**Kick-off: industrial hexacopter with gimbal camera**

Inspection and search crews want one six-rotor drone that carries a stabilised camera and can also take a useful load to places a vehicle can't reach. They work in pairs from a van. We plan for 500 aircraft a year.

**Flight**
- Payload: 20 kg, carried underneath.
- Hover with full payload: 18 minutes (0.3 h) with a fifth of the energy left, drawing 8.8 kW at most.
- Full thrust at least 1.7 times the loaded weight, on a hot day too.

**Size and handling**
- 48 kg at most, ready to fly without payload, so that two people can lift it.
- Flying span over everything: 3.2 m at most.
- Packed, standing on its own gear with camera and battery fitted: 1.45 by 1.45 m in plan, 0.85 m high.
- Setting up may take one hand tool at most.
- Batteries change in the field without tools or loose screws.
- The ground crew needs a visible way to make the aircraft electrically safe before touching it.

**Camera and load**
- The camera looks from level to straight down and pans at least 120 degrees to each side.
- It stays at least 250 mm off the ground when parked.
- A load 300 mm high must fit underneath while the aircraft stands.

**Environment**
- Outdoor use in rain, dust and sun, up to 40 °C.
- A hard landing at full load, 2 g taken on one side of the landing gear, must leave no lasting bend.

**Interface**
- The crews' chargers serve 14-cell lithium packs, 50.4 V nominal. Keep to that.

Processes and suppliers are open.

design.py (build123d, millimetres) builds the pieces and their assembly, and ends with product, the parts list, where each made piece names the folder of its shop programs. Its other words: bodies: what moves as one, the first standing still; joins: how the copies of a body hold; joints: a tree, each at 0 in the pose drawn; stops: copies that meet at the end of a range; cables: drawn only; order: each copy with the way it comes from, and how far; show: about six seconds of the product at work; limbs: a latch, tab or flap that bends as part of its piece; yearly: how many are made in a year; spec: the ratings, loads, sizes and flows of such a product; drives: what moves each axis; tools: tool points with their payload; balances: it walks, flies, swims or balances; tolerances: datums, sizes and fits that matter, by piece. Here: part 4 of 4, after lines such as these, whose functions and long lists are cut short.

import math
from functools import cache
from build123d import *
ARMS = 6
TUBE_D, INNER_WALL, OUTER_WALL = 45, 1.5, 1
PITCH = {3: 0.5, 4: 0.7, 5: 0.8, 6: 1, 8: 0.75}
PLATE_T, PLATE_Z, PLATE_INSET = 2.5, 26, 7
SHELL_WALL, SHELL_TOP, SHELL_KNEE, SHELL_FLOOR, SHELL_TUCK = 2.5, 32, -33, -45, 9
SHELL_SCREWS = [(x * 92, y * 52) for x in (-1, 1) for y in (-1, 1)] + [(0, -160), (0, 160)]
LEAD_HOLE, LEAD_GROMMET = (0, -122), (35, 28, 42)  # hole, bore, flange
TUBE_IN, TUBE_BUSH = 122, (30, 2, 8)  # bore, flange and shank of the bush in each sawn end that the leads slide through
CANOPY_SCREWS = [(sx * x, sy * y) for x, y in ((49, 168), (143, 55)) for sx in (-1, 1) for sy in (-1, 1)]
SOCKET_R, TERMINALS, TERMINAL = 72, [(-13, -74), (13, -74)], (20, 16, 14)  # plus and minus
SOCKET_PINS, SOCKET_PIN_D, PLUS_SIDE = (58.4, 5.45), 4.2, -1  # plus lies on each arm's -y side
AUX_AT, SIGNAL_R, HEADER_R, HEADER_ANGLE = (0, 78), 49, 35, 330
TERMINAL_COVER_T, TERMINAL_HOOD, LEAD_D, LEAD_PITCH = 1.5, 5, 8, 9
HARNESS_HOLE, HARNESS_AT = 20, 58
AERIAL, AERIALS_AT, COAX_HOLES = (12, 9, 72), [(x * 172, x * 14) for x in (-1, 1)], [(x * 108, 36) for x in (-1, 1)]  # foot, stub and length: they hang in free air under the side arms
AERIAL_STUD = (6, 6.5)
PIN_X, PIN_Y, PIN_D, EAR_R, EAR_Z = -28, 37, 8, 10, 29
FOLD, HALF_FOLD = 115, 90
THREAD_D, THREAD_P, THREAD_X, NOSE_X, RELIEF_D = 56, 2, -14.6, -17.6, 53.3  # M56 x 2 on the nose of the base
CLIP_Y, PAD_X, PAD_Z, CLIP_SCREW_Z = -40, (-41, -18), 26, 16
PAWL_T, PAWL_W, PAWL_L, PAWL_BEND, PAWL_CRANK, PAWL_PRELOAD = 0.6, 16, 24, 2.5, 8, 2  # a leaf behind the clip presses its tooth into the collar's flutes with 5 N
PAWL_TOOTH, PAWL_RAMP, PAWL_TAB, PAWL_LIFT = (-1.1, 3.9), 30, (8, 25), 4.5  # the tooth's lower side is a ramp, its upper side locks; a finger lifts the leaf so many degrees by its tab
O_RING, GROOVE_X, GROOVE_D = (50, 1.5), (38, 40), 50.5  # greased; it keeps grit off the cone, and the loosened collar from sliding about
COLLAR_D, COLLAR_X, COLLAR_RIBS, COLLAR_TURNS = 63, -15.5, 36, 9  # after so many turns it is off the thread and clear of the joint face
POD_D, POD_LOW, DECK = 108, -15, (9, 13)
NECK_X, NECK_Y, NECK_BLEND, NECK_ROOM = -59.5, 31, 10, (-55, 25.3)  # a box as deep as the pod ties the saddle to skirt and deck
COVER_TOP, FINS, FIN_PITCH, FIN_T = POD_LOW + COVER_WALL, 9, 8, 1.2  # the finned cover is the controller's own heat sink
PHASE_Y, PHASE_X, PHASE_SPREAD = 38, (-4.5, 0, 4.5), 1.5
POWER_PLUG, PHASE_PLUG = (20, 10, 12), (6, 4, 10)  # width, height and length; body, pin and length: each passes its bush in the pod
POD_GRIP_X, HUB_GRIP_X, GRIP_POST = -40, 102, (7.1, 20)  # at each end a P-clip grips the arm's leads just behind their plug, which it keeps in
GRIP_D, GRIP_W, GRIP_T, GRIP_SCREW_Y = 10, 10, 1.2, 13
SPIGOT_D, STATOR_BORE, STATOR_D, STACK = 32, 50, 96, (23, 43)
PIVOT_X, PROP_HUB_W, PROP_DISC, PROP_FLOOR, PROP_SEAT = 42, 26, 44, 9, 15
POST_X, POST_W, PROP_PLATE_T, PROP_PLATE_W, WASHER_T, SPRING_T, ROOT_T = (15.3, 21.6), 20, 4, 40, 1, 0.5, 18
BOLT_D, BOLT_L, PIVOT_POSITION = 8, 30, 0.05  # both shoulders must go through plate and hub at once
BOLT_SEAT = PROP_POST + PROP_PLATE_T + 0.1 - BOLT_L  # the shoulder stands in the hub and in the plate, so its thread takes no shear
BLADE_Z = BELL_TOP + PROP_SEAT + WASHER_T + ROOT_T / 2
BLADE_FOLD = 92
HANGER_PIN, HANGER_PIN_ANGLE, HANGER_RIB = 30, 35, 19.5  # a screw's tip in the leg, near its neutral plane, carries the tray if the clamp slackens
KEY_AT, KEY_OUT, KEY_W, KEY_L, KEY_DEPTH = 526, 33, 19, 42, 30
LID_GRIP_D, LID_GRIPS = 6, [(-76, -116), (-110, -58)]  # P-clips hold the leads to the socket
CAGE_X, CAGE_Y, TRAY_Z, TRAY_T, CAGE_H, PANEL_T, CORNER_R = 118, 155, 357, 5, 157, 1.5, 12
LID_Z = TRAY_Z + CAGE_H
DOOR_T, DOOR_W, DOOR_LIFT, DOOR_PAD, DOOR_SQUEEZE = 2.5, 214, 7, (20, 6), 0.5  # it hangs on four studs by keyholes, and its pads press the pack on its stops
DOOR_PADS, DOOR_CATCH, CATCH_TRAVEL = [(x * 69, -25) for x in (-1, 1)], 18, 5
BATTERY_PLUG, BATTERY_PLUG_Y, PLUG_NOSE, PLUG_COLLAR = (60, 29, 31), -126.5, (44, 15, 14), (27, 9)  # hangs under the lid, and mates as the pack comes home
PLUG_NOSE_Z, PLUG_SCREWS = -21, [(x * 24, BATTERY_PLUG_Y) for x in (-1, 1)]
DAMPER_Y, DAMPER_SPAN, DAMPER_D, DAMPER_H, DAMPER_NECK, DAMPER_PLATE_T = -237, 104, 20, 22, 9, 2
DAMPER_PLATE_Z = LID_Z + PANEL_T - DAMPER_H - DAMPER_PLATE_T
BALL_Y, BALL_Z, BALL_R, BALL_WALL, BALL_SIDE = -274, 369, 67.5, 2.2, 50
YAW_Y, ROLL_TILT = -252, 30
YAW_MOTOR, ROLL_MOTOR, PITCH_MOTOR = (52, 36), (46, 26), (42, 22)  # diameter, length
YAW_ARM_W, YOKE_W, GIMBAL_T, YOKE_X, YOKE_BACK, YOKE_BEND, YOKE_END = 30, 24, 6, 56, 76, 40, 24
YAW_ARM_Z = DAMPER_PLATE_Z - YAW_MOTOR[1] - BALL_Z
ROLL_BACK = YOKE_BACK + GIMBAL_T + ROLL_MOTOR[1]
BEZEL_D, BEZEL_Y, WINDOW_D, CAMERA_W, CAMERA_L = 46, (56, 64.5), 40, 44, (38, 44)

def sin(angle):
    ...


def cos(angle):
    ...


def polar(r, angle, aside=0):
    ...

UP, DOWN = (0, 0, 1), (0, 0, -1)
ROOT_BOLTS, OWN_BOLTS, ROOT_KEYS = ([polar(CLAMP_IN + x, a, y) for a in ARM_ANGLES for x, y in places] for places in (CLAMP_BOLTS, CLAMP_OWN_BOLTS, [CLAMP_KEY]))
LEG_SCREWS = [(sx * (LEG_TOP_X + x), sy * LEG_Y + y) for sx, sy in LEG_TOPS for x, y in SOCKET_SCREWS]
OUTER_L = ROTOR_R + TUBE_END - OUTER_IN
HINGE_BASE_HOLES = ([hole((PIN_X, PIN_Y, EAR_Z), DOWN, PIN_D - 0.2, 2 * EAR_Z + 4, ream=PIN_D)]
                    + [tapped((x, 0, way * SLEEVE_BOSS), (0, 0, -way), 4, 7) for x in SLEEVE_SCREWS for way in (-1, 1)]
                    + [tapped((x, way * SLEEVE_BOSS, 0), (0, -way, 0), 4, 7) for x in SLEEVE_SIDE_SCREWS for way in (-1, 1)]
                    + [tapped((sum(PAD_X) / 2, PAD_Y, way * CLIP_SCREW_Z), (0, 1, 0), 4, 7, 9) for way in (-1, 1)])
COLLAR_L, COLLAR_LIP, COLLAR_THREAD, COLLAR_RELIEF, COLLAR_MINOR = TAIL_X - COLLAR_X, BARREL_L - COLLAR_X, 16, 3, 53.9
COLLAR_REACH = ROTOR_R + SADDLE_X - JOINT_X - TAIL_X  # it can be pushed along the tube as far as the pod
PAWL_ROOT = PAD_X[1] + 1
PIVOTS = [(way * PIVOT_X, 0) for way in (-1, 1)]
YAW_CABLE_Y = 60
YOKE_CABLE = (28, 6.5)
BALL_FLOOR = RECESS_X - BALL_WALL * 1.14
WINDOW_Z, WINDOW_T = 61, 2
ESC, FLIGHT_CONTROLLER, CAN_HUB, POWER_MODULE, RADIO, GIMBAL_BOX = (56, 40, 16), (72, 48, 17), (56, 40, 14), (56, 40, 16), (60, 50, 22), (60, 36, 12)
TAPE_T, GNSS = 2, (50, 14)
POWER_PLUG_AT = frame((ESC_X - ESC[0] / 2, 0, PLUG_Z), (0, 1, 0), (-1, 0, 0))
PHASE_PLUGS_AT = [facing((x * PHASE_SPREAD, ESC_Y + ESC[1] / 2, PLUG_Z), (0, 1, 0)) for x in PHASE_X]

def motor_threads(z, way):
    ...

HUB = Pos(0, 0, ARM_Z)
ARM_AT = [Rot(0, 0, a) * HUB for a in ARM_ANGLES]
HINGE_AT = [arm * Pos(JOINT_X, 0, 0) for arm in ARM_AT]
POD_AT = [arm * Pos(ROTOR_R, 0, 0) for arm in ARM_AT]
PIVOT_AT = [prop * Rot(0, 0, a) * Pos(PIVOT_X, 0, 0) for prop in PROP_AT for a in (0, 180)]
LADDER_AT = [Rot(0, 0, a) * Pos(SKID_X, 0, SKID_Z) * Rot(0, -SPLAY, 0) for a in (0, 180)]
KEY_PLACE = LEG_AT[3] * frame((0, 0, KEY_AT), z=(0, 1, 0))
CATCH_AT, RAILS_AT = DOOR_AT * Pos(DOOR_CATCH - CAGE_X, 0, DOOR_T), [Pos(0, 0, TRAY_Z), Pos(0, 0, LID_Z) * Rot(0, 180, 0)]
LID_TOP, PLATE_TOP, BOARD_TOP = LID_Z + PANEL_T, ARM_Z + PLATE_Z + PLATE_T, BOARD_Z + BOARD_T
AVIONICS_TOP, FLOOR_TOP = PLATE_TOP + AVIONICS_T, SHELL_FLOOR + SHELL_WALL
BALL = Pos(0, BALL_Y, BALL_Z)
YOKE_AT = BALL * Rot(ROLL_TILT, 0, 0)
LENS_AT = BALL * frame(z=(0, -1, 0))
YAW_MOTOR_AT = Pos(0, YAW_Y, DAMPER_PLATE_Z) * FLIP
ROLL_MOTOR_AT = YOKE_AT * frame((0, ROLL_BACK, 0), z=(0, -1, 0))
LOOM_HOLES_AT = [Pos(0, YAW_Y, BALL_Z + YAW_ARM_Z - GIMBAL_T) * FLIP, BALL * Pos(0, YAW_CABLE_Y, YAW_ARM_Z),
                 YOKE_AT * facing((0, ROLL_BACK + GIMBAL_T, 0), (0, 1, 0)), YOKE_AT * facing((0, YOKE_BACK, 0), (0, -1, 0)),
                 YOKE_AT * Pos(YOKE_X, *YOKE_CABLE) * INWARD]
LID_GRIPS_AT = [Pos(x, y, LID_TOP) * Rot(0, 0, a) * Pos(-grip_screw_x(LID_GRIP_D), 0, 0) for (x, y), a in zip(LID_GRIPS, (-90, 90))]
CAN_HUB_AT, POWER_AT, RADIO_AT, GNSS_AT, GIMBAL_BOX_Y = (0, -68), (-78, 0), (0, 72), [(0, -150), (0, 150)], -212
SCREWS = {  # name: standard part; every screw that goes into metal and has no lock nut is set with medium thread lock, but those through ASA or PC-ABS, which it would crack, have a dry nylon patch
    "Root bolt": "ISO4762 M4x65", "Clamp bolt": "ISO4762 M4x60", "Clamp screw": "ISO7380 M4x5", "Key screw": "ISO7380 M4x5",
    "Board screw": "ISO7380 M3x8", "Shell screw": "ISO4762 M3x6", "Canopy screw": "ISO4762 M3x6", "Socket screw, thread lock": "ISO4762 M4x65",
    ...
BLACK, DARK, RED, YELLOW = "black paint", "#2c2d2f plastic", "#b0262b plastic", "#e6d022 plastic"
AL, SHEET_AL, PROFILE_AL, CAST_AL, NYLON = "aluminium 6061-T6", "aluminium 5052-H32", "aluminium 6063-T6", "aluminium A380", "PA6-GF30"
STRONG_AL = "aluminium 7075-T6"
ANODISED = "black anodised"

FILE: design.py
MADE = {  # name: material, finish
    "Lower plate": (AL, ANODISED), "Upper plate": (AL, ANODISED), "Root clamp": (PROFILE_AL, ANODISED), "Root seal": ("rubber EPDM", "black rubber"), "Lower shell": ("ASA", DARK),
    "Canopy": ("ASA", RED), "Distribution board": ("FR4", "green"), "Inner tube": (AL, ANODISED), "Outer tube": (AL, ANODISED), "Hinge base": (CAST_AL, BLACK), "Hinge arm": (CAST_AL, BLACK),
    "Lock collar": (AL, ANODISED), "Hinge pin": ("stainless steel 303", "stainless steel"), "Arm clip": ("TPU", DARK), "Pod base": (CAST_AL, BLACK), "Pod cap": (CAST_AL, BLACK),
    "Pod cover": (CAST_AL, BLACK), "Stator hub": (AL, "aluminium"), "Rotor bell": (AL, ANODISED), "Rotor shaft": ("stainless steel 420", "stainless steel"), "Propeller hub": (AL, ANODISED),
    "Propeller plate": (AL, ANODISED), "Blade CW": ("PBT-GF30", "#55575a plastic"), "Blade CCW": ("PBT-GF30", "#55575a plastic"),
    "Leg socket": (AL, ANODISED), "Leg tube": (STRONG_AL, ANODISED), "Skid tube": (STRONG_AL, ANODISED), "Rung": (NYLON, DARK), "Rung cap": (PROFILE_AL, ANODISED), "Tray hanger": (PROFILE_AL, ANODISED),
    "Tee half": (NYLON, DARK), "Skid foot": ("rubber EPDM", "black rubber"), "Socket holder": (NYLON, DARK), "Battery tray": (STRONG_AL, ANODISED), "Corner post": (PROFILE_AL, ANODISED),
    "Side panel": (SHEET_AL, ANODISED), "End panel": (SHEET_AL, ANODISED), "Cage lid": (SHEET_AL, ANODISED), "Battery door": (AL, ANODISED), "Gimbal bracket": (SHEET_AL, ANODISED),
    "Damper plate": (SHEET_AL, ANODISED), "Yaw arm": (AL, ANODISED), "Roll yoke": (AL, ANODISED), "Idler housing": (AL, ANODISED), "Idler axle": (AL, "aluminium"),
    "Side cap": ("PC-ABS", DARK), "Ball half": ("PC-ABS", DARK), "Lens bezel": (AL, ANODISED), "Avionics plate": (SHEET_AL, ANODISED), "Right rail": (NYLON, DARK), "Left rail": (NYLON, DARK),
    "Collar pawl": ("stainless spring steel 301", "blackened steel"), "Leg post": (AL, ANODISED)}


def unit(name, material, finish, grams, **more):
    return {"bought": name, "material": material, "finish": finish, "grams": grams, **more}


def thread(male, d, pitch, start, end):
    return {"male": male, "d": d, "pitch": pitch, "from": list(start), "to": list(end)}


def gimbal_motor(axis, size, torque, grams):
    name = f"brushless gimbal motor {size[0]} x {size[1]}, 12 V, {torque} N m, hollow shaft, with bearings, magnetic encoder and a stop short of one turn"
    return {f"{axis} stator": unit(name, "aluminium, steel and copper", ANODISED, grams * 0.6, threads=motor_threads(0, 1)),
            f"{axis} rotor": unit(name, "aluminium, steel and magnets", ANODISED, grams * 0.4, threads=motor_threads(size[1], -1))}


STATOR = "wound stator of a brushless outrunner motor 9620, 100 KV, 36 slots, 52 V, 120 A peak, sensorless"
CATCH = f"spring-loaded mini index plunger for thin sheet, M8x0.75, pin 4, travel {CATCH_TRAVEL}"
PIECES = {
    **{name: {"folder": name.lower().replace(" ", "_"), "material": material, "finish": finish} for name, (material, finish) in MADE.items()},
    **{name: {"bought": part, "finish": "#1c1c1e coated"} for name, part in SCREWS.items()},
    "Clinch nut": {"bought": "CLINCH M4"}, "Pin clip": {"bought": "DIN6799 6"}, "Collar ring": {"bought": f"ORING {O_RING[0]}x{O_RING[1]}"}, "Blade spring": {"bought": "DIN137 M8"}, "Door pad": {"bought": f"FOOT {DOOR_PAD[0]}x{DOOR_PAD[1]}"},
    **{name: {"bought": part, "finish": "#1c1c1e coated"} for name, part in (("Leg nut", "ISO10511 M4"), ("Bracket nut", "ISO10511 M4"), ("Tee nut", "ISO10511 M3"))},
    "Aerial nut": {"bought": "ISO4035 M6"}, "Grip standoff": {"bought": f"STANDOFF M4x{GRIP_POST[1]}"},
    **{name: unit(f"nylon P-clip {d} mm, 10 wide, M4, black", "pa6", "black plastic", grams, flexible=True) for name, d, grams in (("Cable grip", GRIP_D, 0.85), ("Lid clip", LID_GRIP_D, 0.6))},
    **{f"{name} {part} ring": {"bought": size} for name, size in (("Motor bearing", "BEARING 6001"), ("Idler bearing", "BEARING 688")) for part in ("inner", "outer")},
    "Board standoff": unit("hexagon standoff M3 x 15, female-female, 5.5 across flats, brass", "brass", "brass", 2.64, threads=[thread(False, 3, 0.5, (0, 0, z), (0, 0, 7.5)) for z in (0, 15)]),
    "Hinge bush": unit("flanged composite bush 8 x 10 x 9.5, flange 15", "mild steel strip with sintered bronze and PTFE lining", "tin-plated steel", 2.75),
    "Blade bolt, thread lock": unit("shoulder screw 8 x 30, M6, ISO 7379, 12.9, zinc flake", "alloy steel 12.9", "#1c1c1e coated", 19, threads=[thread(True, 6, 1, (0, 0, -2.6), (0, 0, -11))]),
    "Blade washer": unit("ptfe washer 8.1 x 22 x 1", "ptfe", "black plastic", 0.7),
    "Blade bush": unit("sintered bronze bush ISO 2795, 8 x 14 x 16", "sintered bronze", "bronze", 11),
    "Preload washer": unit("wave spring washer for bearing 6001, 27.6 x 23 x 0.3, 40 N", "stainless spring steel 301", "bright steel", 0.43, flexible=True),
    "Bearing shim": unit("shim ring 12 x 18 x 1, DIN 988, stainless", "stainless steel 304", "stainless steel", 1.1),
    "Shaft washer": unit("washer DIN 7349 M6, 6.4 x 17 x 3", "stainless steel 304", "stainless steel", 4.6),
    "Door screw": unit("shoulder screw M3 x 4, DIN 923, set with thread lock", "stainless steel 304", "stainless steel", 1.1, threads=[thread(True, 3, 0.5, (0, 0, 0), (0, 0, -4.5))]),
    "Door catch body": unit(CATCH, "zinc steel", "zinc steel", 4, threads=[thread(True, 8, PITCH[8], (0, 0, 0), (0, 0, -3.5))]), "Door catch pin": unit(CATCH, "steel pin with a pa6 knob", "black plastic", 6),
    "Payload nut": unit("self-clinching nut M5, hardened stainless, for hard sheet", "stainless steel 420", "stainless steel", 0.7, threads=[thread(False, 5, 0.8, (0, 0, 2), (0, 0, -0.9))]),
    "Stator core": unit(STATOR, "laminated silicon steel", "steel", 400), "Stator winding": unit(STATOR, "copper", "copper", 260),
    "Magnet ring": unit("magnet ring of a brushless outrunner motor 9620, 42 poles, 104 x 97 x 22", "steel ring with neodymium magnets", "nickel", 170),
    "Speed controller": unit("potted sensorless motor speed controller (ESC), 14S 60 V, 120 A, DShot with telemetry, sealed sockets", "aluminium and potted electronics", ANODISED, 95),
    "Power plug": unit("sealed keyed two-pole plug, 5 mm contacts, 120 A, with two signal pins", "PA6 and gilded brass", "black plastic", 8), "Phase plug": unit("sealed bullet plug 4 mm, 60 A, 120 A peak", "gilded copper in a PA6 sleeve", "black plastic", 1.6),
    "Terminal cover": unit("insulating boot for a 20 x 16 screw terminal", "silicone", "black rubber", 3.5),
    "Arm socket": unit("XT120 board socket, keyed, 60 A, 120 A peak", "PA6 and gilded brass", YELLOW, 11), "Arm plug": unit("XT120 cable plug, keyed, 60 A, 120 A peak", "PA6 and gilded brass", YELLOW, 10),
    "Battery terminal": unit("solder-in screw terminal, fifteen pins, for two 16 mm2 cables, 400 A, 800 A for 10 s", "brass", "tin-plated brass", 32),
    "Flight controller": unit("flight controller with three IMUs and barometer, 5 V 3 W", "aluminium case", "grey paint", 75),
    "CAN hub": unit("CAN hub, 12 ports, 5 V", "plastic case", DARK, 40), "Power module": unit("power module 60 V in, 12 V 5 A and 5 V 5 A out, with voltage sensing", "aluminium case", ANODISED, 60),
    "Radio": unit("control and video radio with fan and two aerial sockets, 12 V 8 W", "plastic case", DARK, 100), "Radio aerial": unit("through-hole stub dipole aerial, 2.4 GHz, 72 long, M6 stud, with coaxial lead", "tpe over a brass stud", "black rubber", 12,
                                                                                                          threads=[thread(True, AERIAL_STUD[0], 1, (0, 0, 0), (0, 0, AERIAL_STUD[1]))]),
    "Satellite receiver": unit("moving-baseline GNSS receiver with compass, 5 V", "plastic case", DARK, 40),
    "Damping pad": unit("self-adhesive damping foam 72 x 48 x 4", "foam", "black foam", 2), "Foam tape": unit("double-sided foam tape 50 x 36 x 2", "foam", "black foam", 1),
    "Battery": unit("lithium-ion battery pack 14S13P of 21700 power cells, 50.4 V 65 Ah, 800 A for 10 s, with protection board, thermistor, CAN, output switched by two pilot loops, and handle",
                    "lithium cells in a plastic case", DARK, 15000),  # 12.9 kg of cells
    "Battery plug": unit("floating blind-mate battery plug, two poles 400 A, 800 A for 10 s, four pilot and two CAN contacts", "PA6 and gilded copper", "black plastic", 120,
                         threads=[thread(False, 4, 0.7, (x, y, 0), (x, y, -9)) for x, y in PLUG_SCREWS]),
    "Arming socket": unit("sealed four-pole socket for a latching plug, 60 V 10 A", "PA6 and gilded copper", YELLOW, 25), "Loop key": unit("latching loop key (plug with two separate bridges), 60 V 10 A", "PA6 and gilded copper", YELLOW, 22),
    "Lead grommet": unit("push-in rubber grommet for a 35 mm hole, 35 x 28, 2.5 mm panel", "rubber", "black rubber", 5.3),
    **{name: unit(f"push-in cable bush for a {TUBE_D} x {wall} tube, 30 bore", "nylon", "black plastic", 3.8) for name, wall in (("Tube bush", INNER_WALL), ("Outer tube bush", OUTER_WALL))},
    "Pilot bush": unit("flanged plain bush 6 x 8 x 10, flange 12, plastic", "filled pa6", "dark grey plastic", 0.41),
    "Harness grommet": unit("push-in rubber grommet for a 20 mm hole, 20 x 15, 2 mm panel", "rubber", "black rubber", 2),
    "Pod cable bush": unit("push-in cable bush for a 23.5 mm hole, 21 bore", "nylon", "black plastic", 0.9),
    "Phase cable bush": unit("push-in cable bush for an 18 mm hole, 15 bore", "nylon", "black plastic", 0.6),
    "Plate bush": unit("push-in cable bush for an 8 mm hole, 6.4 bore, 2 to 3 mm panel", "nylon", "black plastic", 0.2),
    "Loom bush": unit("push-in cable bush for an 8 mm hole, 6.4 bore, 6 mm panel", "nylon", "black plastic", 0.2),
    "Damper": unit("gimbal damper ball 20 x 22, for 9 mm holes", "silicone", "black rubber", 4),
    "Safety pin": unit("anti-drop pin for a damper ball, 3 x 36", "nylon", "black plastic", 0.5), "Safety cap": unit("push-on retainer for a 3 mm pin, 12 across", "nylon", "black plastic", 0.2),
    "Gimbal controller": unit("three-axis gimbal controller and motor driver, 12 V 3 A", "aluminium case", ANODISED, 35),
    **gimbal_motor("Yaw", YAW_MOTOR, 0.2, 130), **gimbal_motor("Roll", ROLL_MOTOR, 0.15, 95), **gimbal_motor("Pitch", PITCH_MOTOR, 0.12, 70),
    "Camera block": unit("10x zoom camera block with IMU, 12 V 4 W", "plastic and glass", "#3a1020 plastic", 130),
    "Camera window": unit("coated optical window 40 x 2", "glass", "clear", 6)}


def plan_threads(name, holes, *more):
    PIECES[name]["threads"] = [thread(False, h["tap"], PITCH[h["tap"]], h["at"], Vector(h["at"]) + Vector(h["along"]) * h["tap_depth"]) for h in holes if "tap" in h] + list(more)


plan_threads("Hinge base", HINGE_BASE_HOLES, thread(True, THREAD_D, THREAD_P, (0, 0, 0), (THREAD_X, 0, 0)))
PIECES["Collar pawl"]["flexible"] = True
plan_threads("Lock collar", [], thread(False, THREAD_D, THREAD_P, (0, 0, 0), (0, 0, COLLAR_THREAD)))


def of(name, k=0, each=1):
    """The copies of a piece that belong to arm, leg or side k."""
    return [f"{name}-{k * each + i + 1}" for i in range(each)]


def one(name, k=0):
    return f"{name}-{k + 1}"


def point(place, x=0, y=0, z=0):
    return list((place * Pos(x, y, z)).position)


def way(place, x=0, y=0, z=0):
    return list((place * Pos(x, y, z)).position - place.position)


def blade(k, i):
    return f"Blade {'CCW' if k % 2 else 'CW'}-{k // 2 * 2 + i + 1}"


def belonging(k, counts):
    return [copy for name, each in counts.items() for copy in of(name, k, each)]


K = range(ARMS)
YAW_BUSHES, YOKE_BUSHES = of("Loom bush", 0, 3), of("Loom bush", 0, 5)[3:]
POD_PLUGS, COAX_BUSHES = {"Power plug": 1, "Phase plug": 3}, of("Plate bush", 0, 3)[1:]
BODIES = {"frame": ["Lower plate-1"]}
for k in K:
    BODIES[f"arm {k + 1}"] = belonging(k, {
        "Hinge arm": 1, "Hinge bush": 2, "Collar ring": 1, "Outer tube": 1, "Tube set screw": 2, "Pod base": 1, "Pod cable bush": 1, "Phase cable bush": 1, "Pod cap": 1, "Pod clamp screw": 4, "Pod locating screw": 2, "Speed controller": 1,
        "Controller screw, thread lock": 2, "Pod cover": 1, "Pod cover screw": 4, "Stator hub": 1, "Motor screw, thread lock": 4, "Stator core": 1, "Stator winding": 1, "Motor bearing outer ring": 2,
        "Preload washer": 1, **POD_PLUGS}) + [one("Outer tube bush", k), one("Cable grip", ARMS + k), one("Grip screw, thread lock", ARMS + k)]
    BODIES[f"collar {k + 1}"] = of("Lock collar", k)
    BODIES[f"rotor {k + 1}"] = belonging(k, {
        "Rotor bell": 1, "Magnet ring": 1, "Rotor shaft": 1, "Motor bearing inner ring": 2, "Bearing shim": 1, "Shaft washer": 1, "Shaft screw, thread lock": 1, "Propeller hub": 1,
        "Propeller screw, thread lock": 4, "Propeller plate": 1, "Plate screw, thread lock": 2, "Blade bolt, thread lock": 2, "Blade washer": 4, "Blade spring": 2})
    BODIES.update({f"blade {k + 1}{side}": [blade(k, i), one("Blade bush", 2 * k + i)] for i, side in enumerate("ab")})
BODIES["catch pin"] = ["Door catch pin-1"]
BODIES["gimbal yaw"] = belonging(0, {"Yaw rotor": 1, "Yaw arm": 1, "Yaw arm screw": 8, "Roll stator": 1}) + YAW_BUSHES
BODIES["gimbal roll"] = belonging(0, {"Roll rotor": 1, "Roll yoke": 1, "Yoke screw": 12, "Pitch stator": 1, "Idler housing": 1, "Idler bearing outer ring": 1, "Side cap": 2, "Side cap screw": 4, "Pilot bush": 2}) + YOKE_BUSHES
BODIES["camera"] = belonging(0, {"Pitch rotor": 1, "Ball half": 2, "Ball mounting screw": 8, "Housing screw": 2, "Idler axle": 1, "Idler bearing inner ring": 1, "Camera block": 1, "Lens bezel": 1, "Camera window": 1}) + ["Pilot bush-3"]

JOINS = [[nut, "Lower plate-1", "press"] for nut in of("Clinch nut", 0, len(ROOT_BOLTS + OWN_BOLTS))] + [[nut, "Battery tray-1", "press"] for nut in of("Payload nut", 0, 4)]
for k in K:
    JOINS += [[one(a, k), one(b, k), how] for a, b, how in (
        ("Inner tube", "Hinge base", "glue"), ("Outer tube", "Hinge arm", "glue"), ("Pod cap", "Outer tube", "clamp"), ("Pod base", "Outer tube", "clamp"),
        ("Stator core", "Stator hub", "glue"), ("Magnet ring", "Rotor bell", "glue"), ("Rotor shaft", "Rotor bell", "press"), ("Arm plug", "Arm socket", "press"),
        ("Pod cable bush", "Pod base", "press"), ("Phase cable bush", "Pod base", "press"))]
    JOINS += [[copy, one(b, k), how] for a, b, how in (("Hinge bush", "Hinge arm", "press"), ("Motor bearing inner ring", "Rotor shaft", "press")) for copy in of(a, k, 2)]
    JOINS += [[one("Motor bearing outer ring", 2 * k), one("Stator hub", k), "press"]]
    JOINS += [[one("Blade bush", 2 * k + i), blade(k, i), "press"] for i in (0, 1)]
    JOINS += [[copy, one("Inner tube", k), "press"] for copy in of("Tube bush", k, 2)] + [[one("Outer tube bush", k), one("Outer tube", k), "press"]]
    JOINS += [[copy, one("Speed controller", k), "press"] for copy in belonging(k, POD_PLUGS)]
    JOINS += [[one("Root seal", k), "Lower shell-1", "snap"], [one("Arm socket", k), "Distribution board-1", "solder"], [one("Grip standoff", k), "Lower plate-1", "press"]]
for k in range(4):
    JOINS += [[copy, one("Leg tube", k), "clamp"] for copy in [*of("Rung", k // 2, 2), one("Rung cap", k), one("Tray hanger", k), *of("Tee half", k, 2)]]
    JOINS += [[one("Skid foot", k), one("Skid tube", k // 2), "press"], [one("Damper", k), "Gimbal bracket-1", "snap"], [one("Damper", k), "Damper plate-1", "snap"]]
JOINS += [["Lead grommet-2", "Lower shell-1", "snap"], ["Lead grommet-1", "Lower plate-1", "snap"], ["Plate bush-1", "Damper plate-1", "press"]]
JOINS += [[bush, "Lower plate-1", "press"] for bush in COAX_BUSHES] + [[one("Terminal cover", i), one("Battery terminal", i), "press"] for i in (0, 1)]
JOINS += [join for i in (0, 1) for join in ([one("Safety pin", i), one("Damper", 2 * i), "press"], [one("Safety cap", i), one("Safety pin", i), "press"])]
JOINS += [[copy, "Yaw arm-1", "press"] for copy in YAW_BUSHES] + [[copy, "Roll yoke-1", "press"] for copy in YOKE_BUSHES + of("Pilot bush", 0, 2)] + [["Pilot bush-3", "Pitch rotor-1", "press"]]
JOINS += [[copy, "Distribution board-1", "solder"] for copy in of("Battery terminal", 0, 2)] + [[copy, "Avionics plate-1", "snap"] for copy in of("Harness grommet", 0, 4)]
JOINS += [[foam, other, "glue"] for foam, *others in (("Damping pad-1", "Flight controller-1", "Avionics plate-1"), ("Foam tape-1", "CAN hub-1", "Avionics plate-1"), ("Foam tape-2", "Power module-1", "Avionics plate-1"),
                                                      ("Foam tape-3", "Radio-1", "Avionics plate-1"), ("Foam tape-4", "Satellite receiver-1", "Upper plate-1"), ("Foam tape-5", "Satellite receiver-2", "Upper plate-1"),
                                                      ("Door pad-1", "Battery door-1"), ("Door pad-2", "Battery door-1")) for other in others]
JOINS += [["Socket holder-1", "Leg tube-4", "clamp"], ["Rung cap-5", "Leg tube-4", "clamp"], ["Arming socket-1", "Socket holder-1", "glue"], ["Loop key-1", "Arming socket-1", "snap"],
          ["Battery plug-1", "Battery-1", "press"], ["Gimbal controller-1", "Damper plate-1", "glue"],
          ["Idler bearing outer ring-1", "Idler housing-1", "press"], ["Idler bearing inner ring-1", "Idler axle-1", "press"], ["Camera window-1", "Lens bezel-1", "glue"], ["Lens bezel-1", "Ball half-2", "glue"]]


def stowing(k):
    """All collars undone, all blades laid back along their arms, and the other arms home, but for the one that waits to lie in arm k's clip."""
    loosened = {name: to for n in range(1, ARMS + 1) for name, to in ((f"collar {n}.slide", THREAD_P * COLLAR_TURNS), (f"blade {n}a", 90), (f"blade {n}b", -90))}
    return {**loosened, **{f"fold {(k + i) % ARMS + 1}": FOLD if i < ARMS - 1 else HALF_FOLD for i in range(1, ARMS)}}


JOINTS, STOPS, DRIVES = [], [], []
for k in K:
    n, after = k + 1, (k + 1) % ARMS
    JOINTS += [
        # The arms are all swung half way, then pushed home: each ends in the clip of the next, whose outer half must be out of the way.
        {"name": f"fold {n}", "type": "hinge", "on": "frame", "moves": f"arm {n}", "at": point(HINGE_AT[k], PIN_X, PIN_Y), "axis": UP, "range": [0, FOLD],
         "after": stowing(k), "holds_by": [one("Lock collar", k), one("Hinge base", k)]},
        # The collar is a captive union nut: it screws on the hinge base, but rides on the outer half's barrel, held by the O-ring, and folds with it.
        {"name": f"collar {n}", "type": "turn-slide", "on": f"arm {n}", "moves": f"collar {n}", "at": point(HINGE_AT[k]), "axis": way(HINGE_AT[k], 1), "range": [0, COLLAR_REACH],
         "after": {f"pawl {n}": PAWL_LIFT}},
        {"name": f"rotor {n}", "type": "hinge", "on": f"arm {n}", "moves": f"rotor {n}", "at": point(POD_AT[k], z=STACK[0]), "axis": UP if k % 2 else DOWN}]
    STOPS += [{"joint": f"fold {n}", "at": 0, "between": [one("Hinge arm", k), one("Hinge base", k)]}, {"joint": f"fold {n}", "at": FOLD, "between": [one("Outer tube", k), one("Arm clip", after)]}]
    STOPS += [{"joint": f"collar {n}.slide", "at": at, "between": [one("Lock collar", k), one(other, k)]} for at, other in ((0, "Hinge arm"), (COLLAR_REACH, "Pod cap"))]
    for i, side in enumerate("ab"):
        JOINTS.append({"name": f"blade {n}{side}", "type": "hinge", "on": f"rotor {n}", "moves": f"blade {n}{side}", "at": point(PIVOT_AT[2 * k + i], z=BLADE_Z), "axis": UP,
                       "range": [-BLADE_FOLD, BLADE_FOLD], "holds_by": [one("Blade washer", 4 * k + 2 * i + 1), blade(k, i)]})  # the wave washer presses them together
        STOPS += [{"joint": f"blade {n}{side}", "at": end * BLADE_FOLD, "between": [blade(k, i), one("Propeller hub", k)]} for end in (-1, 1)]
    DRIVES.append({"joint": f"rotor {n}", "by": [one("Stator core", k), one("Magnet ring", k)], "rated": 4.5, "peak": 11, "speed": 4200 * 6})
JOINTS.append({"name": "door catch", "type": "slide", "on": "frame", "moves": "catch pin", "at": point(CATCH_AT), "axis": way(CATCH_AT, z=1), "range": [0, CATCH_TRAVEL]})

for name, fixed, moves, at, axis, reach, torque in (("yaw", "frame", "gimbal yaw", point(YAW_MOTOR_AT), UP, 150, 0.2), ("roll", "gimbal yaw", "gimbal roll", point(ROLL_MOTOR_AT), way(YOKE_AT, y=1), 40, 0.15),
                                                    ("pitch", "gimbal roll", "camera", point(BALL), (1, 0, 0), 90, 0.12)):
    JOINTS.append({"name": name, "type": "hinge", "on": fixed, "moves": moves, "at": at, "axis": axis, "range": [-reach, reach]})
    DRIVES.append({"joint": name, "by": [f"{name.title()} stator-1", f"{name.title()} rotor-1"], "rated": torque, "peak": 2 * torque, "speed": 120})


def put(names, source=None, travel=30, **more):
    return {"put": [names] if isinstance(names, str) else names, **({"from": list(source), "travel": travel} if source else {}), **more}


def group(name, *steps):
    return {"group": name, "steps": list(steps)}


def propeller_steps(k):
    """The blades are paired by their static moment, and the whole propeller is balanced on a mandrel in its pilot bore."""
    steps = [put(of("Propeller hub", k)), put(of("Blade washer", k, 4)[::2], UP)]
    for i in (0, 1):
        steps += [group(f"bushed {blade(k, i)}", put(blade(k, i)), put(one("Blade bush", 2 * k + i), UP)), put(f"@bushed {blade(k, i)}", UP)]
    steps += [put(of("Blade washer", k, 4)[1::2], UP), put(of("Blade spring", k, 2), UP), put(of("Propeller plate", k), UP), put(belonging(k, {"Plate screw, thread lock": 2, "Blade bolt, thread lock": 2}), UP, 50)]
    return [group(f"propeller {k + 1}", *steps), put(f"@propeller {k + 1}", UP, 45), put(of("Propeller screw, thread lock", k, 4), UP, 55)]


def arm_steps(k):
    """The harness is made up with its plugs and drawn through before the pod's cover goes on; each bell is balanced with its shaft and magnets.
    The upper bearing is pressed on the shaft by its inner ring; the shaft is then pressed into the lower one, whose inner ring stands on an anvil through the pod's pilot bore."""
    out, inside, left, right = way(ARM_AT[k], 1), way(ARM_AT[k], -1), way(ARM_AT[k], y=1), way(ARM_AT[k], y=-1)
    bearings = [[one(f"Motor bearing {part} ring", 2 * k + i) for part in ("outer", "inner")] for i in (0, 1)]
    bushes, sleeve_screws = of("Tube bush", k, 2) + of("Outer tube bush", k), of("Sleeve screw", k, 10)
    return [
        group(f"stator {k + 1}", put(of("Stator hub", k)), put(bearings[0], DOWN), put(of("Stator core", k) + of("Stator winding", k), UP, 40)),
        group(f"bell {k + 1}", put(of("Rotor bell", k)), put(of("Magnet ring", k), DOWN, 40), put(of("Rotor shaft", k), UP, 60), put(of("Bearing shim", k), DOWN, 45), put(bearings[1], DOWN, 45)),
        group(f"pod {k + 1}", put(of("Pod base", k)), put(of("Pod cable bush", k), inside, 65), put(of("Phase cable bush", k), DOWN, 40),
              put(f"@stator {k + 1}", UP), put(of("Motor screw, thread lock", k, 4), DOWN, 50), put(of("Preload washer", k), UP), put(f"@bell {k + 1}", UP, 45),
              put(of("Shaft washer", k), DOWN, 50), put(of("Shaft screw, thread lock", k), DOWN, 60)),
        group(f"cover {k + 1}", put(of("Pod cover", k)), put(of("Speed controller", k), UP), put(of("Controller screw, thread lock", k, 2), UP),
              put(of("Power plug", k), inside), put(of("Phase plug", k, 3), left), put(one("Cable grip", ARMS + k), UP), put(one("Grip screw, thread lock", ARMS + k), UP)),
        group(f"inner tube {k + 1}", put(of("Inner tube", k)), put(bushes[0], inside), put(bushes[1], out)),
        group(f"outer tube {k + 1}", put(of("Outer tube", k)), put(bushes[2], inside)),
        group(f"outer arm {k + 1}", put(of("Hinge arm", k)), put(one("Hinge bush", 2 * k), UP), put(one("Hinge bush", 2 * k + 1), DOWN), put(of("Collar ring", k), out, 40), put(f"@outer tube {k + 1}", out, 70),
              put(one("Tube set screw", 2 * k), UP), put(one("Tube set screw", 2 * k + 1), DOWN)),
        group(f"whole arm {k + 1}", put(of("Hinge base", k)), put(f"@inner tube {k + 1}", inside, 75), put(sleeve_screws[:3], UP), put(sleeve_screws[3:6], DOWN), put(sleeve_screws[6:8], right), put(sleeve_screws[8:], left),
              put(f"@outer arm {k + 1}", out, 45), put(of("Hinge pin", k), UP, 70), put(of("Pin clip", k), left), put(of("Lock collar", k), out, OUTER_L + 40),
              put(of("Collar pawl", k), right), put(of("Arm clip", k), right), put(of("Clip screw", k, 2), right), put(f"@pod {k + 1}", path=[[0, 0, -0.01], [v * 65 for v in out]]), put(of("Pod cap", k), UP, 70),
              put(of("Pod clamp screw", k, 4) + of("Pod locating screw", k, 2), UP, 70), put(f"@cover {k + 1}", DOWN), put(of("Pod cover screw", k, 4), DOWN)),
        put(f"@whole arm {k + 1}", out, 90), put(one("Root clamp", 2 * k + 1), UP, 40), put(of("Key screw", k) + of("Clamp bolt", k, 2), UP, 70),
        put(of("Arm plug", k), path=[[v * 14 for v in out], [0, 0, 60]]), put(of("Cable grip", k), UP, 50), put(of("Grip screw, thread lock", k), UP, 50)]


def ladder_steps(s):
    out, inside, down = way(LADDER_AT[s], 1), way(LADDER_AT[s], -1), way(LADDER_AT[s], z=-1)
    return [
        group(f"ladder {s + 1}", put(of("Skid tube", s)), put(of("Tee half", s, 4)[::2], out), put(of("Leg tube", s, 2), inside), put(of("Tee half", s, 4)[1::2], inside),
              put(of("Tee screw", s, 4) + of("Skid bolt", s, 4), out, 45), put(of("Tee nut", s, 8), inside), put(of("Rung", s, 2), out), put(of("Rung cap", s, 2) + of("Tray hanger", s, 2), inside),
              put(of("Rung screw", s, 8), out), put(of("Hanger screw, thread lock", s, 2), way(LADDER_AT[s], *polar(1, 90 + HANGER_PIN_ANGLE))),
              *[put(one("Skid foot", 2 * s + i), way(LADDER_AT[s], y=end), 65) for i, end in enumerate((-1, 1))]),
        put(f"@ladder {s + 1}", down, 60), put(of("Leg bolt", s, 4), out, 42), put(of("Leg nut", s, 4), inside, 15)]


LEFT, RIGHT, FRONT, REAR = (-1, 0, 0), (1, 0, 0), (0, -1, 0), (0, 1, 0)
ROLL_REAR, ROLL_FRONT = way(YOKE_AT, y=1), way(YOKE_AT, y=-1)
ORDER = [
    put("Lower plate-1"), put(of("Clinch nut", 0, len(ROOT_BOLTS + OWN_BOLTS)) + of("Grip standoff", 0, ARMS), DOWN), put(["Lead grommet-1", *COAX_BUSHES], UP), put(of("Board standoff", 0, 4), UP), put(of("Board screw", 0, 4), DOWN),
    put(of("Root clamp", 0, 2 * ARMS)[::2], UP), put(of("Clamp screw", 0, ARMS), DOWN),
    group("board", put("Distribution board-1"), put(of("Arm socket", 0, ARMS) + of("Battery terminal", 0, 2), UP), put(of("Terminal cover", 0, 2), UP)), put("@board", UP), put(of("Board screw", 1, 4), UP),
    group("shell", put("Lower shell-1"), put(of("Radio aerial", 0, 2), DOWN), put(of("Aerial nut", 0, 2), UP, 80)),
    put("@shell", DOWN, 80), put(of("Shell screw", 0, len(SHELL_SCREWS)), DOWN), put("Lead grommet-2", DOWN), *[put(of("Root seal", k), way(ARM_AT[k], 1), 15) for k in K],
    *[step for k in K for step in arm_steps(k)], put(of("Leg post", 0, 4), UP, 60), put("Upper plate-1", UP), put(of("Root bolt", 0, len(ROOT_BOLTS)), UP, 75),
    *[put(of("Leg socket", s, 2), way(LADDER_AT[s], z=-1), 40) for s in (0, 1)], put(of("Socket screw, thread lock", 0, len(LEG_SCREWS)), UP, 80),
    *ladder_steps(0), *ladder_steps(1),
    put("Socket holder-1", FRONT), put("Rung cap-5", REAR), put(of("Rung screw", 8, 2), FRONT), put("Arming socket-1", REAR, 40),
    group("right half", put("Ball half-1"), put(["Pitch stator-1", "Pitch rotor-1"], RIGHT), put("Pilot bush-3", LEFT, 45), put(of("Ball mounting screw", 0, 4), LEFT, 45)),
    group("left half", put("Ball half-2"), put("Idler axle-1", LEFT), put(of("Ball mounting screw", 1, 4), RIGHT, 45)),
    group("idler", put("Idler housing-1"), put(["Idler bearing outer ring-1", "Idler bearing inner ring-1"], RIGHT)),
    group("lens", put("Lens bezel-1"), put("Camera window-1", FRONT), put("Camera block-1", REAR)),
    group("ball", put("@left half"), put("@lens", RIGHT), put("@right half", RIGHT, 40), put("Housing screw-1", RIGHT, 65), put("Housing screw-2", LEFT, 65), put("@idler", LEFT)),
    *[group(name.lower(), put(f"{name}-1"), *[put(copy, way(place, z=1), 10) for copy, place in zip(bushes, places)])
      for name, bushes, places in (("Yaw arm", YAW_BUSHES, LOOM_HOLES_AT[:3]), ("Roll yoke", YOKE_BUSHES, LOOM_HOLES_AT[3:]))],
    group("gimbal", put("Damper plate-1"), put(["Yaw stator-1", "Yaw rotor-1"], DOWN), put(of("Yaw motor screw, thread lock", 0, 4) + ["Plate bush-1"], UP), put("Gimbal controller-1", UP), put("@yaw arm", DOWN),
          put(of("Yaw arm screw", 0, 4), DOWN), put(["Roll stator-1", "Roll rotor-1"], path=[[v * 5 for v in ROLL_FRONT], [0, 0, -60]]), put(of("Yaw arm screw", 1, 4), ROLL_REAR, 15),
          put("@roll yoke", ROLL_FRONT), put(of("Yoke screw", 0, 4), ROLL_FRONT), put("@ball", ROLL_FRONT, 100), put("Pilot bush-1", RIGHT), put("Pilot bush-2", LEFT), put(of("Yoke screw", 1, 4), RIGHT), put(of("Yoke screw", 2, 4), LEFT),
          put("Side cap-1", RIGHT), put("Side cap-2", LEFT), put(of("Side cap screw", 0, 2), RIGHT), put(of("Side cap screw", 1, 2), LEFT), put(of("Damper", 0, 4), UP)),
    group("lid", put("Cage lid-1"), put("Gimbal bracket-1", UP, 50), put(of("Lid clip", 0, 2), UP), put(of("Bracket screw", 0, 4) + of("Lid clip screw", 0, 2), DOWN), put(of("Bracket nut", 0, 6), UP),
          put(["Right rail-2", "Left rail-2", "Battery plug-1"], DOWN),
          put(of("Rail screw", 1, 4) + of("Plug screw, thread lock", 0, 2), UP)),
    group("cage", put("Battery tray-1"), put(of("Payload nut", 0, 4) + ["Right rail-1", "Left rail-1"], UP), put(of("Rail screw", 0, 4), DOWN), put(of("Corner post", 0, 4), UP), put(of("Post screw, thread lock", 0, 4), DOWN),
          put("Side panel-1", RIGHT), put(of("Panel screw, thread lock", 0, 4), RIGHT), put("Side panel-2", LEFT), put(of("Panel screw, thread lock", 1, 4), LEFT),
          put("End panel-1", FRONT), put(of("Panel screw, thread lock", 4, 2), FRONT), put(of("Door screw", 0, 4), REAR), put("@lid", UP, 50), put(of("Post screw, thread lock", 1, 4), UP),
          put(of("Ear screw, thread lock", 0, 4), FRONT)),
    put("@cage", DOWN, 200), put(of("Tray screw, thread lock", 0, 4), DOWN), put("@gimbal", DOWN, 40), put(of("Safety pin", 0, 2), UP, 40), put(of("Safety cap", 0, 2), DOWN, 10),
    group("avionics", put("Avionics plate-1"), put(["Damping pad-1", *of("Foam tape", 0, 3), *of("Harness grommet", 0, 4)], UP),
          put(["Flight controller-1", "CAN hub-1", "Power module-1", "Radio-1"], UP)), put("@avionics", UP), put(of("Avionics screw, thread lock", 0, ARMS), UP),
    put(of("Foam tape", 0, 5)[3:], UP), put(of("Satellite receiver", 0, 2), UP), put("Canopy-1", UP, 80), put(of("Canopy screw", 0, len(CANOPY_SCREWS)), UP, 70),
    *[step for k in K for step in propeller_steps(k)],
    put("Battery-1", REAR, 310), group("door", put("Battery door-1"), put(of("Door pad", 0, 2), FRONT)), put("@door", path=[[0, 0, DOOR_LIFT], [0, 70, 0]]),
    put(["Door catch body-1", "Door catch pin-1"], REAR), put("Loop key-1", FRONT)]


def run(body, place, *points):
    """A stretch of cable on one body: (x, y, z) in the place's frame, each with the way that the cable goes there."""
    return [[body, point(place, *at), list(Vector(way(place, *heading)).normalized())] for at, heading in points]


def cable(d, finish, *runs):
    return {"d": d, "finish": finish, "through": [step for stretch in runs for step in stretch]}


COIL_R, COIL_PITCH, COILS = 12, 120, ((160, 2), (520, 3))  # start and turns in each tube: they give 100 mm of slack, and a fold takes 40 to 78


def coil(x0, turns, y, z):
    """The harness lies in a loose helix in the tube, which opens out of the axis and closes back to it."""
    count, spin, points = 4 * turns, 2 * math.pi / COIL_PITCH, []
    for i in range(count + 1):
        r, a = COIL_R * (0 < i < count), 90 * i
        points.append(((x0 + COIL_PITCH * i / 4, y + r * cos(a), z + r * sin(a)), (1, -spin * r * sin(a), spin * r * cos(a))))
    return points


def through_the_arm(k, y=0, z=0):
    return run("frame", ARM_AT[k], *coil(*COILS[0], y, z)) + run(f"arm {k + 1}", ARM_AT[k], *coil(*COILS[1], y, z))


def arm_cable(k, d, finish, start, y, z):
    """From the board, by its grip, through the conduit, the pod's bush and the other grip to the controller's plug."""
    gripped = COVER_TOP + GRIP_T + GRIP_D / 2 + z
    return cable(d, finish, run("frame", ARM_AT[k], *start), through_the_arm(k, y, z - 1.5),
                 run(f"arm {k + 1}", POD_AT[k], ((NECK_X - 2, y, gripped + 0.5), RIGHT), ((POD_GRIP_X, y, gripped), RIGHT), ((point(POWER_PLUG_AT, z=POWER_PLUG[2])[0], y, gripped), RIGHT)))


def battery_lead(side, row):
    """From the plug's collar up through the lead hole, then rearward into its terminal."""
    (x, y), (at, across) = TERMINALS[side > 0], (side * 4.2, row * 4.2)
    x -= side * row * LEAD_PITCH / 2
    return cable(LEAD_D, MINUS if side > 0 else PLUS, run("frame", PLUG_AT, ((at, across, 0), UP)),
                 run("frame", HUB, ((at, LEAD_HOLE[1] + across + 2, SHELL_FLOOR), UP), ((at, LEAD_HOLE[1] + across + 2, -PLATE_Z - 3), UP), ((x, y - TERMINAL[1] / 2 - TERMINAL_HOOD - 2, BOARD_TOP + 7), REAR),
                     ((x, y - TERMINAL[1] / 2, BOARD_TOP + 7), REAR)))


def coax(side):
    (x, y), (ax, ay) = COAX_HOLES[side > 0], AERIALS_AT[side > 0]
    return cable(2, MINUS, run("frame", DECK_AT, ((side * RADIO[0] / 2, 66, 16), (side, 0, 0)), ((side * (HARNESS_AT - 9), 64, 14), (side, 0, -0.3)), ((side * (HARNESS_AT + 3), HARNESS_AT + 3, -1), DOWN)),
                 run("frame", HUB, ((side * 85, 50, 10), (side, -0.6, -0.3)), ((x, y, -PLATE_Z + 2), DOWN), ((x, y, -PLATE_Z - 4), DOWN), ((ax - side * 40, ay, FLOOR_TOP + 4), (side, -0.2, 0)),
                     ((ax - side * 8, ay, SHELL_FLOOR + AERIAL_STUD[1] + 6.5), (side, 0, 0.1)), ((ax, ay, SHELL_FLOOR + AERIAL_STUD[1]), DOWN)))


def down_the_harness_hole(sx, sy, module):
    y = sy * HARNESS_AT
    return run("frame", DECK_AT, ((sx * module[0] / 2, y, 12), (sx, 0, 0)), ((sx * (HARNESS_AT - 13), y, 12), (sx, 0, 0)), ((sx * HARNESS_AT, y, -1), DOWN))


def down_to_gimbal(x):
    return (run("frame", HUB, ((x, -112, 13), (0, -1, -0.3)), ((x, LEAD_HOLE[1] - 10, -12), DOWN), ((x, LEAD_HOLE[1] - 10, SHELL_FLOOR - 3), DOWN), ((3 * x, -160, -75), FRONT))
            + run("frame", Pos(5 * x, GIMBAL_BOX_Y, LID_TOP), ((0, 0, 10), DOWN), ((0, 0, GIMBAL_BOX[2] - DAMPER_H), DOWN)))


LOOM_SIDE, UNDER_YAW_ARM = 2, Pos(0, BALL_Y, BALL_Z + YAW_ARM_Z - GIMBAL_T)


def down_the_yaw_axis(x):
    return (run("frame", Pos(x, YAW_Y, DAMPER_PLATE_Z), ((0, GIMBAL_BOX_Y - GIMBAL_BOX[1] / 2 - YAW_Y, 11), FRONT), ((0, 9, 11), FRONT), ((0, 0, 2), DOWN)),
            run("gimbal yaw", UNDER_YAW_ARM, ((x, YAW_Y - BALL_Y, 1), DOWN), ((x, YAW_Y - BALL_Y + 8, -7), REAR)))


def through_the_yaw_arm(x):
    return (*down_the_yaw_axis(x), run("gimbal yaw", UNDER_YAW_ARM * Pos(x, YAW_CABLE_Y, 0), ((0, -8, -7), REAR), ((0, 0, 1), UP), ((0, 0, 5), UP), ((0, 9, 14), REAR)),
            run("gimbal yaw", YOKE_AT * Pos(x, ROLL_BACK + GIMBAL_T, 0), ((0, 8, 24), DOWN), ((0, 8, 8), DOWN), ((0, 0, 0), FRONT)))


# Supply: battery 50.4 V (58.8 V full) -> its plug -> two 16 mm2 leads a pole, tied together -> covered terminals of the coated distribution board. At the mass as drawn it gives 100 A in a
#   hover, 175 A with the full payload, 280 A at the drives' rated torque and 720 A for some seconds at their peak. The motor feed has no fuse, and the stop in flight is by radio.
# Arming: two pilot loops switch the pack on: pilot contacts of the plug -> a two-core lead for each loop, one red, one black -> arming socket -> loop key. Pulling the key opens both and cuts all drives, armed or not.
#   While the flight controller reports armed or more than 10 A flow, one open loop or data lead only raises a warning; otherwise one open loop cuts off too. The pack starts only after both have been open with its plug home, which it tells by the resistor across the CAN contacts. The pack reports charge, heat
#   and faults by the plug's CAN contacts -> CAN hub, and the aircraft lands on them; while armed it cuts off only for a short circuit or when both loops are open.
# Rotors: each arm socket -> two 6 mm2 leads, twisted -> keyed plug of the speed controller, 120 A -> three 4 mm2 phase leads -> winding. The motors are sensorless and have no brakes.
#   Each controller has a line of its own from the flight controller, by way of the board, for its commands and telemetry. A conduit guards the leads from tube to tube.
# Avionics: the board's outlet, behind a 5 A ceramic fuse that breaks 20 kA at 63 V -> power module -> 5 V 5 A for flight controller, CAN hub and satellite receivers, 12 V 5 A for the radio and its fan.
#   The two receivers give the heading; the rear one's compass, far from the battery leads, backs them up. A coaxial lead runs from the radio to each aerial.
# Gimbal: 12 V and video from the radio, commands from the CAN hub -> gimbal controller, which drives the three motors, 1 A each; a lead to each stator
#   carries its phases and encoder lines, and a fourth, through all three hollow shafts, the camera's supply, video and IMU.
PLUS, MINUS = "red rubber", "black rubber"
DECK_AT, PLUG_AT, KEY_BACK = Pos(0, 0, AVIONICS_TOP), Pos(0, BATTERY_PLUG_Y, LID_Z + PLUG_COLLAR[1]), KEY_PLACE * Pos(KEY_OUT, 0, -6)
CABLES = [
    *[battery_lead(side, row) for side in (-1, 1) for row in (-1, 1)], coax(-1), coax(1),
    *[cable(3, finish, run("frame", PLUG_AT, ((-10.5, 1.6 * side, 0), UP), ((-24, 6 + 1.6 * side, 12), (-1, 0.7, 0)), ((-48, 21 + 1.6 * side, 6), (-1, 0, -0.4))),
            *[run("frame", place, *[((1.5 * side * turn, y * turn, GRIP_T + LID_GRIP_D / 2), (0, -turn, 0)) for y in (6, -6)]) for place, turn in zip(LID_GRIPS_AT, (1, -1))],
            run("frame", KEY_BACK, ((-30, 6 + 2 * side, -24), (1, -0.4, 0)), ((0, 9 * side, 0), UP))) for side, finish in ((1, PLUS), (-1, MINUS))],
    cable(3, MINUS, run("frame", PLUG_AT, ((10.5, 0, 0), UP)), run("frame", HUB, ((11.5, LEAD_HOLE[1], SHELL_FLOOR), UP), ((11.5, LEAD_HOLE[1], -PLATE_Z + 2), UP), ((34, -98, 12), (0.6, 0.7, 0.3))),
          run("frame", DECK_AT, ((HARNESS_AT - 3, -HARNESS_AT - 3, -1), UP), ((HARNESS_AT - 15, -HARNESS_AT - 10, 12), LEFT), ((CAN_HUB[0] / 2, -HARNESS_AT - 10, 10), LEFT))),
    cable(4, MINUS, run("frame", HUB, ((*AUX_AT, BOARD_TOP), UP), ((-16, 74, 13), (-1, -0.3, 0)), ((-42, 60, 13), (-1, -0.2, 0))),
          run("frame", DECK_AT, ((1 - HARNESS_AT, HARNESS_AT - 1, -1), UP), ((-62, 42, 14), FRONT), ((-66, POWER_MODULE[1] / 2, 12), FRONT))),
    *[cable(3, MINUS, run("frame", DECK_AT, *ends)) for ends in (
        (((POWER_AT[0] + POWER_MODULE[0] / 2, 0, 10), RIGHT), ((-FLIGHT_CONTROLLER[0] / 2, 0, 10), RIGHT)),
        (((-55, POWER_MODULE[1] / 2, 8), REAR), ((-RADIO[0] / 2, 54, 8), RIGHT)),
        (((0, RADIO_AT[1] - RADIO[1] / 2, 12), FRONT), ((0, FLIGHT_CONTROLLER[1] / 2, 12), FRONT)),
        (((0, -FLIGHT_CONTROLLER[1] / 2, 10), FRONT), ((0, CAN_HUB_AT[1] + CAN_HUB[1] / 2, 10), FRONT)),
        (((0, CAN_HUB_AT[1] - CAN_HUB[1] / 2, 8), FRONT), ((0, GNSS_AT[0][1] + GNSS[0] / 2, 7), FRONT)),
        (((FLIGHT_CONTROLLER[0] / 2, 12, 9), RIGHT), ((78, 50, 7), REAR), ((60, 122, 7), (-0.6, 1, 0)), ((GNSS[0] / 2, GNSS_AT[1][1], 7), LEFT)))],
    cable(4, MINUS, run("frame", DECK_AT, ((FLIGHT_CONTROLLER[0] / 2, -12, 14), RIGHT), ((HARNESS_AT, -36, 14), FRONT), ((HARNESS_AT, -HARNESS_AT, -1), DOWN)),
          run("frame", HUB, ((47, -36, 14), (-0.6, 1, -0.2)), ((*polar(HEADER_R, HEADER_ANGLE), BOARD_TOP), DOWN))),
    cable(3, MINUS, down_the_harness_hole(-1, -1, CAN_HUB), run("frame", HUB, ((-42, -74, 17), (1, -1, 0))), down_to_gimbal(-3)),
    cable(3, MINUS, down_the_harness_hole(1, 1, RADIO), run("frame", HUB, ((52, 38, 18), (-0.3, -1, 0)), ((22, -60, 18), (-0.4, -1, 0))), down_to_gimbal(3)),
    cable(2, MINUS, *through_the_yaw_arm(0),
          run("gimbal roll", YOKE_AT, ((0, YOKE_BACK + 2, 0), FRONT), ((7, YOKE_BACK - 5, 0), RIGHT), ((40, 61, 3), (1, -0.7, 0)), ((YOKE_X - 3.5, 42, YOKE_CABLE[1]), FRONT),
              ((YOKE_X - 3.5, YOKE_CABLE[0] + 6.5, YOKE_CABLE[1]), FRONT), ((YOKE_X + 3, *YOKE_CABLE), RIGHT), ((YOKE_X + 9.5, YOKE_CABLE[0] - 6.5, YOKE_CABLE[1]), FRONT),
              ((YOKE_X + 9.5, 7, 3.5), (0, -1, -0.5)), ((YOKE_X + 3, 0, 0), LEFT)),
          run("camera", BALL, ((BALL_FLOOR, 0, 0), LEFT), ((CAMERA_W / 2, 0, 0), LEFT))),
    cable(1.5, MINUS, run("frame", Pos(0, YAW_Y, DAMPER_PLATE_Z), ((GIMBAL_BOX[0] / 2, 28, 7), RIGHT), ((44, 18, 1), (0, -0.6, -1)), ((36, 0, -8), (-1, -0.3, 0)), ((YAW_MOTOR[0] / 2, 0, -8), LEFT))),
    cable(1.5, MINUS, *down_the_yaw_axis(-LOOM_SIDE), run("gimbal yaw", UNDER_YAW_ARM, ((-8, 62, -5), REAR)), run("gimbal yaw", YOKE_AT, ((-8, ROLL_BACK - 8, math.sqrt(ROLL_MOTOR[0] ** 2 / 4 - 64)), DOWN))),
    cable(1.5, MINUS, *through_the_yaw_arm(LOOM_SIDE), run("gimbal roll", YOKE_AT, ((1.3, YOKE_BACK + 2, -1.5), FRONT), ((8, YOKE_BACK - 5, -2.5), RIGHT), ((40, 61, -3), (1, -0.7, 0)),
                                                           ((YOKE_X - 3.5, 42, -3), FRONT), ((YOKE_X - 3.5, PITCH_MOTOR[0] / 2, -3), FRONT)))]
HUB_GRIP_Z = GRIP_POST[1] - PLATE_Z - PLATE_T + GRIP_T + GRIP_D / 2
for k in K:
    CABLES += [arm_cable(k, 5, finish, [((x, GRIP_D / 4 * side, HUB_GRIP_Z), RIGHT) for x in (SOCKET_R + 24, HUB_GRIP_X + GRIP_W)], GRIP_D / 4 * side, 0) for side, finish in ((PLUS_SIDE, PLUS), (-PLUS_SIDE, MINUS))]
    CABLES.append(arm_cable(k, 3, MINUS, [((SIGNAL_R, 0, BOARD_TOP), UP), ((SIGNAL_R + 16, 0, 8), RIGHT), ((HUB_GRIP_X, 0, 7), RIGHT), ((TUBE_IN + 15, 0, 2), RIGHT)], 0, 3.3))
    CABLES.append(cable(14, "black plastic", through_the_arm(k)))
    CABLES += [cable(4, MINUS, run(f"arm {k + 1}", POD_AT[k], (point(plug, z=PHASE_PLUG[2]), REAR), ((x, PHASE_Y, DECK[0] - 1), UP), ((x, PHASE_Y, STACK[0] - 4.5), UP))) for x, plug in zip(PHASE_X, PHASE_PLUGS_AT)]

SPIN = {f"rotor {k + 1}": 1080 for k in K}
product = {
    "name": "Folding industrial hexacopter drone with gimbal camera",
    "yearly": 500,
    "pieces": PIECES,
    "bodies": BODIES,
    "joins": JOINS,
    "joints": JOINTS,
    "stops": STOPS,
    "drives": DRIVES,
    "limbs": [{"name": f"pawl {k + 1}", "of": one("Collar pawl", k), "box": [[PAWL_ROOT, -PAD_Z, -1], [PAWL_ROOT + 2 * PAWL_L, PAD_Z, PAWL_L]], "at": point(HINGE_AT[k], PAWL_ROOT, CLIP_Y + PAWL_T / 2),
               "axis": DOWN, "range": [0, PAWL_LIFT]} for k in K],
    "cables": CABLES,
    "order": ORDER,
    "tolerances": {name: {"features": [{"at": [x, y, z], "d": BOLT_D, "position": PIVOT_POSITION} for x, y in PIVOTS]}
                   for name, z in (("Propeller hub", (PROP_SEAT + BOLT_SEAT) / 2), ("Propeller plate", PROP_PLATE_T / 2))},
    "tools": [{"on": "Battery tray-1", "at": [0, 0, TRAY_Z - TRAY_T], "payload_kg": 20}, {"on": "Camera window-1", "at": point(LENS_AT, z=WINDOW_Z + WINDOW_T), "payload_kg": 0}],
    "balances": True,
    "show": [{"move": {**SPIN, "yaw": 75, "pitch": 45}, "seconds": 2, "steady": True},
             {"move": {**{name: 2 * turn for name, turn in SPIN.items()}, "yaw": -75, "pitch": 90, "roll": 25}, "seconds": 2, "steady": True},
             {"move": {**{name: 3 * turn for name, turn in SPIN.items()}, "yaw": 0, "pitch": 0, "roll": 0}, "seconds": 2, "steady": True}],
    "spec": {"grams": 40500, "volts": 50.4, "watts": 8800, "run_hours": 0.3, "use": "outdoor"},
}
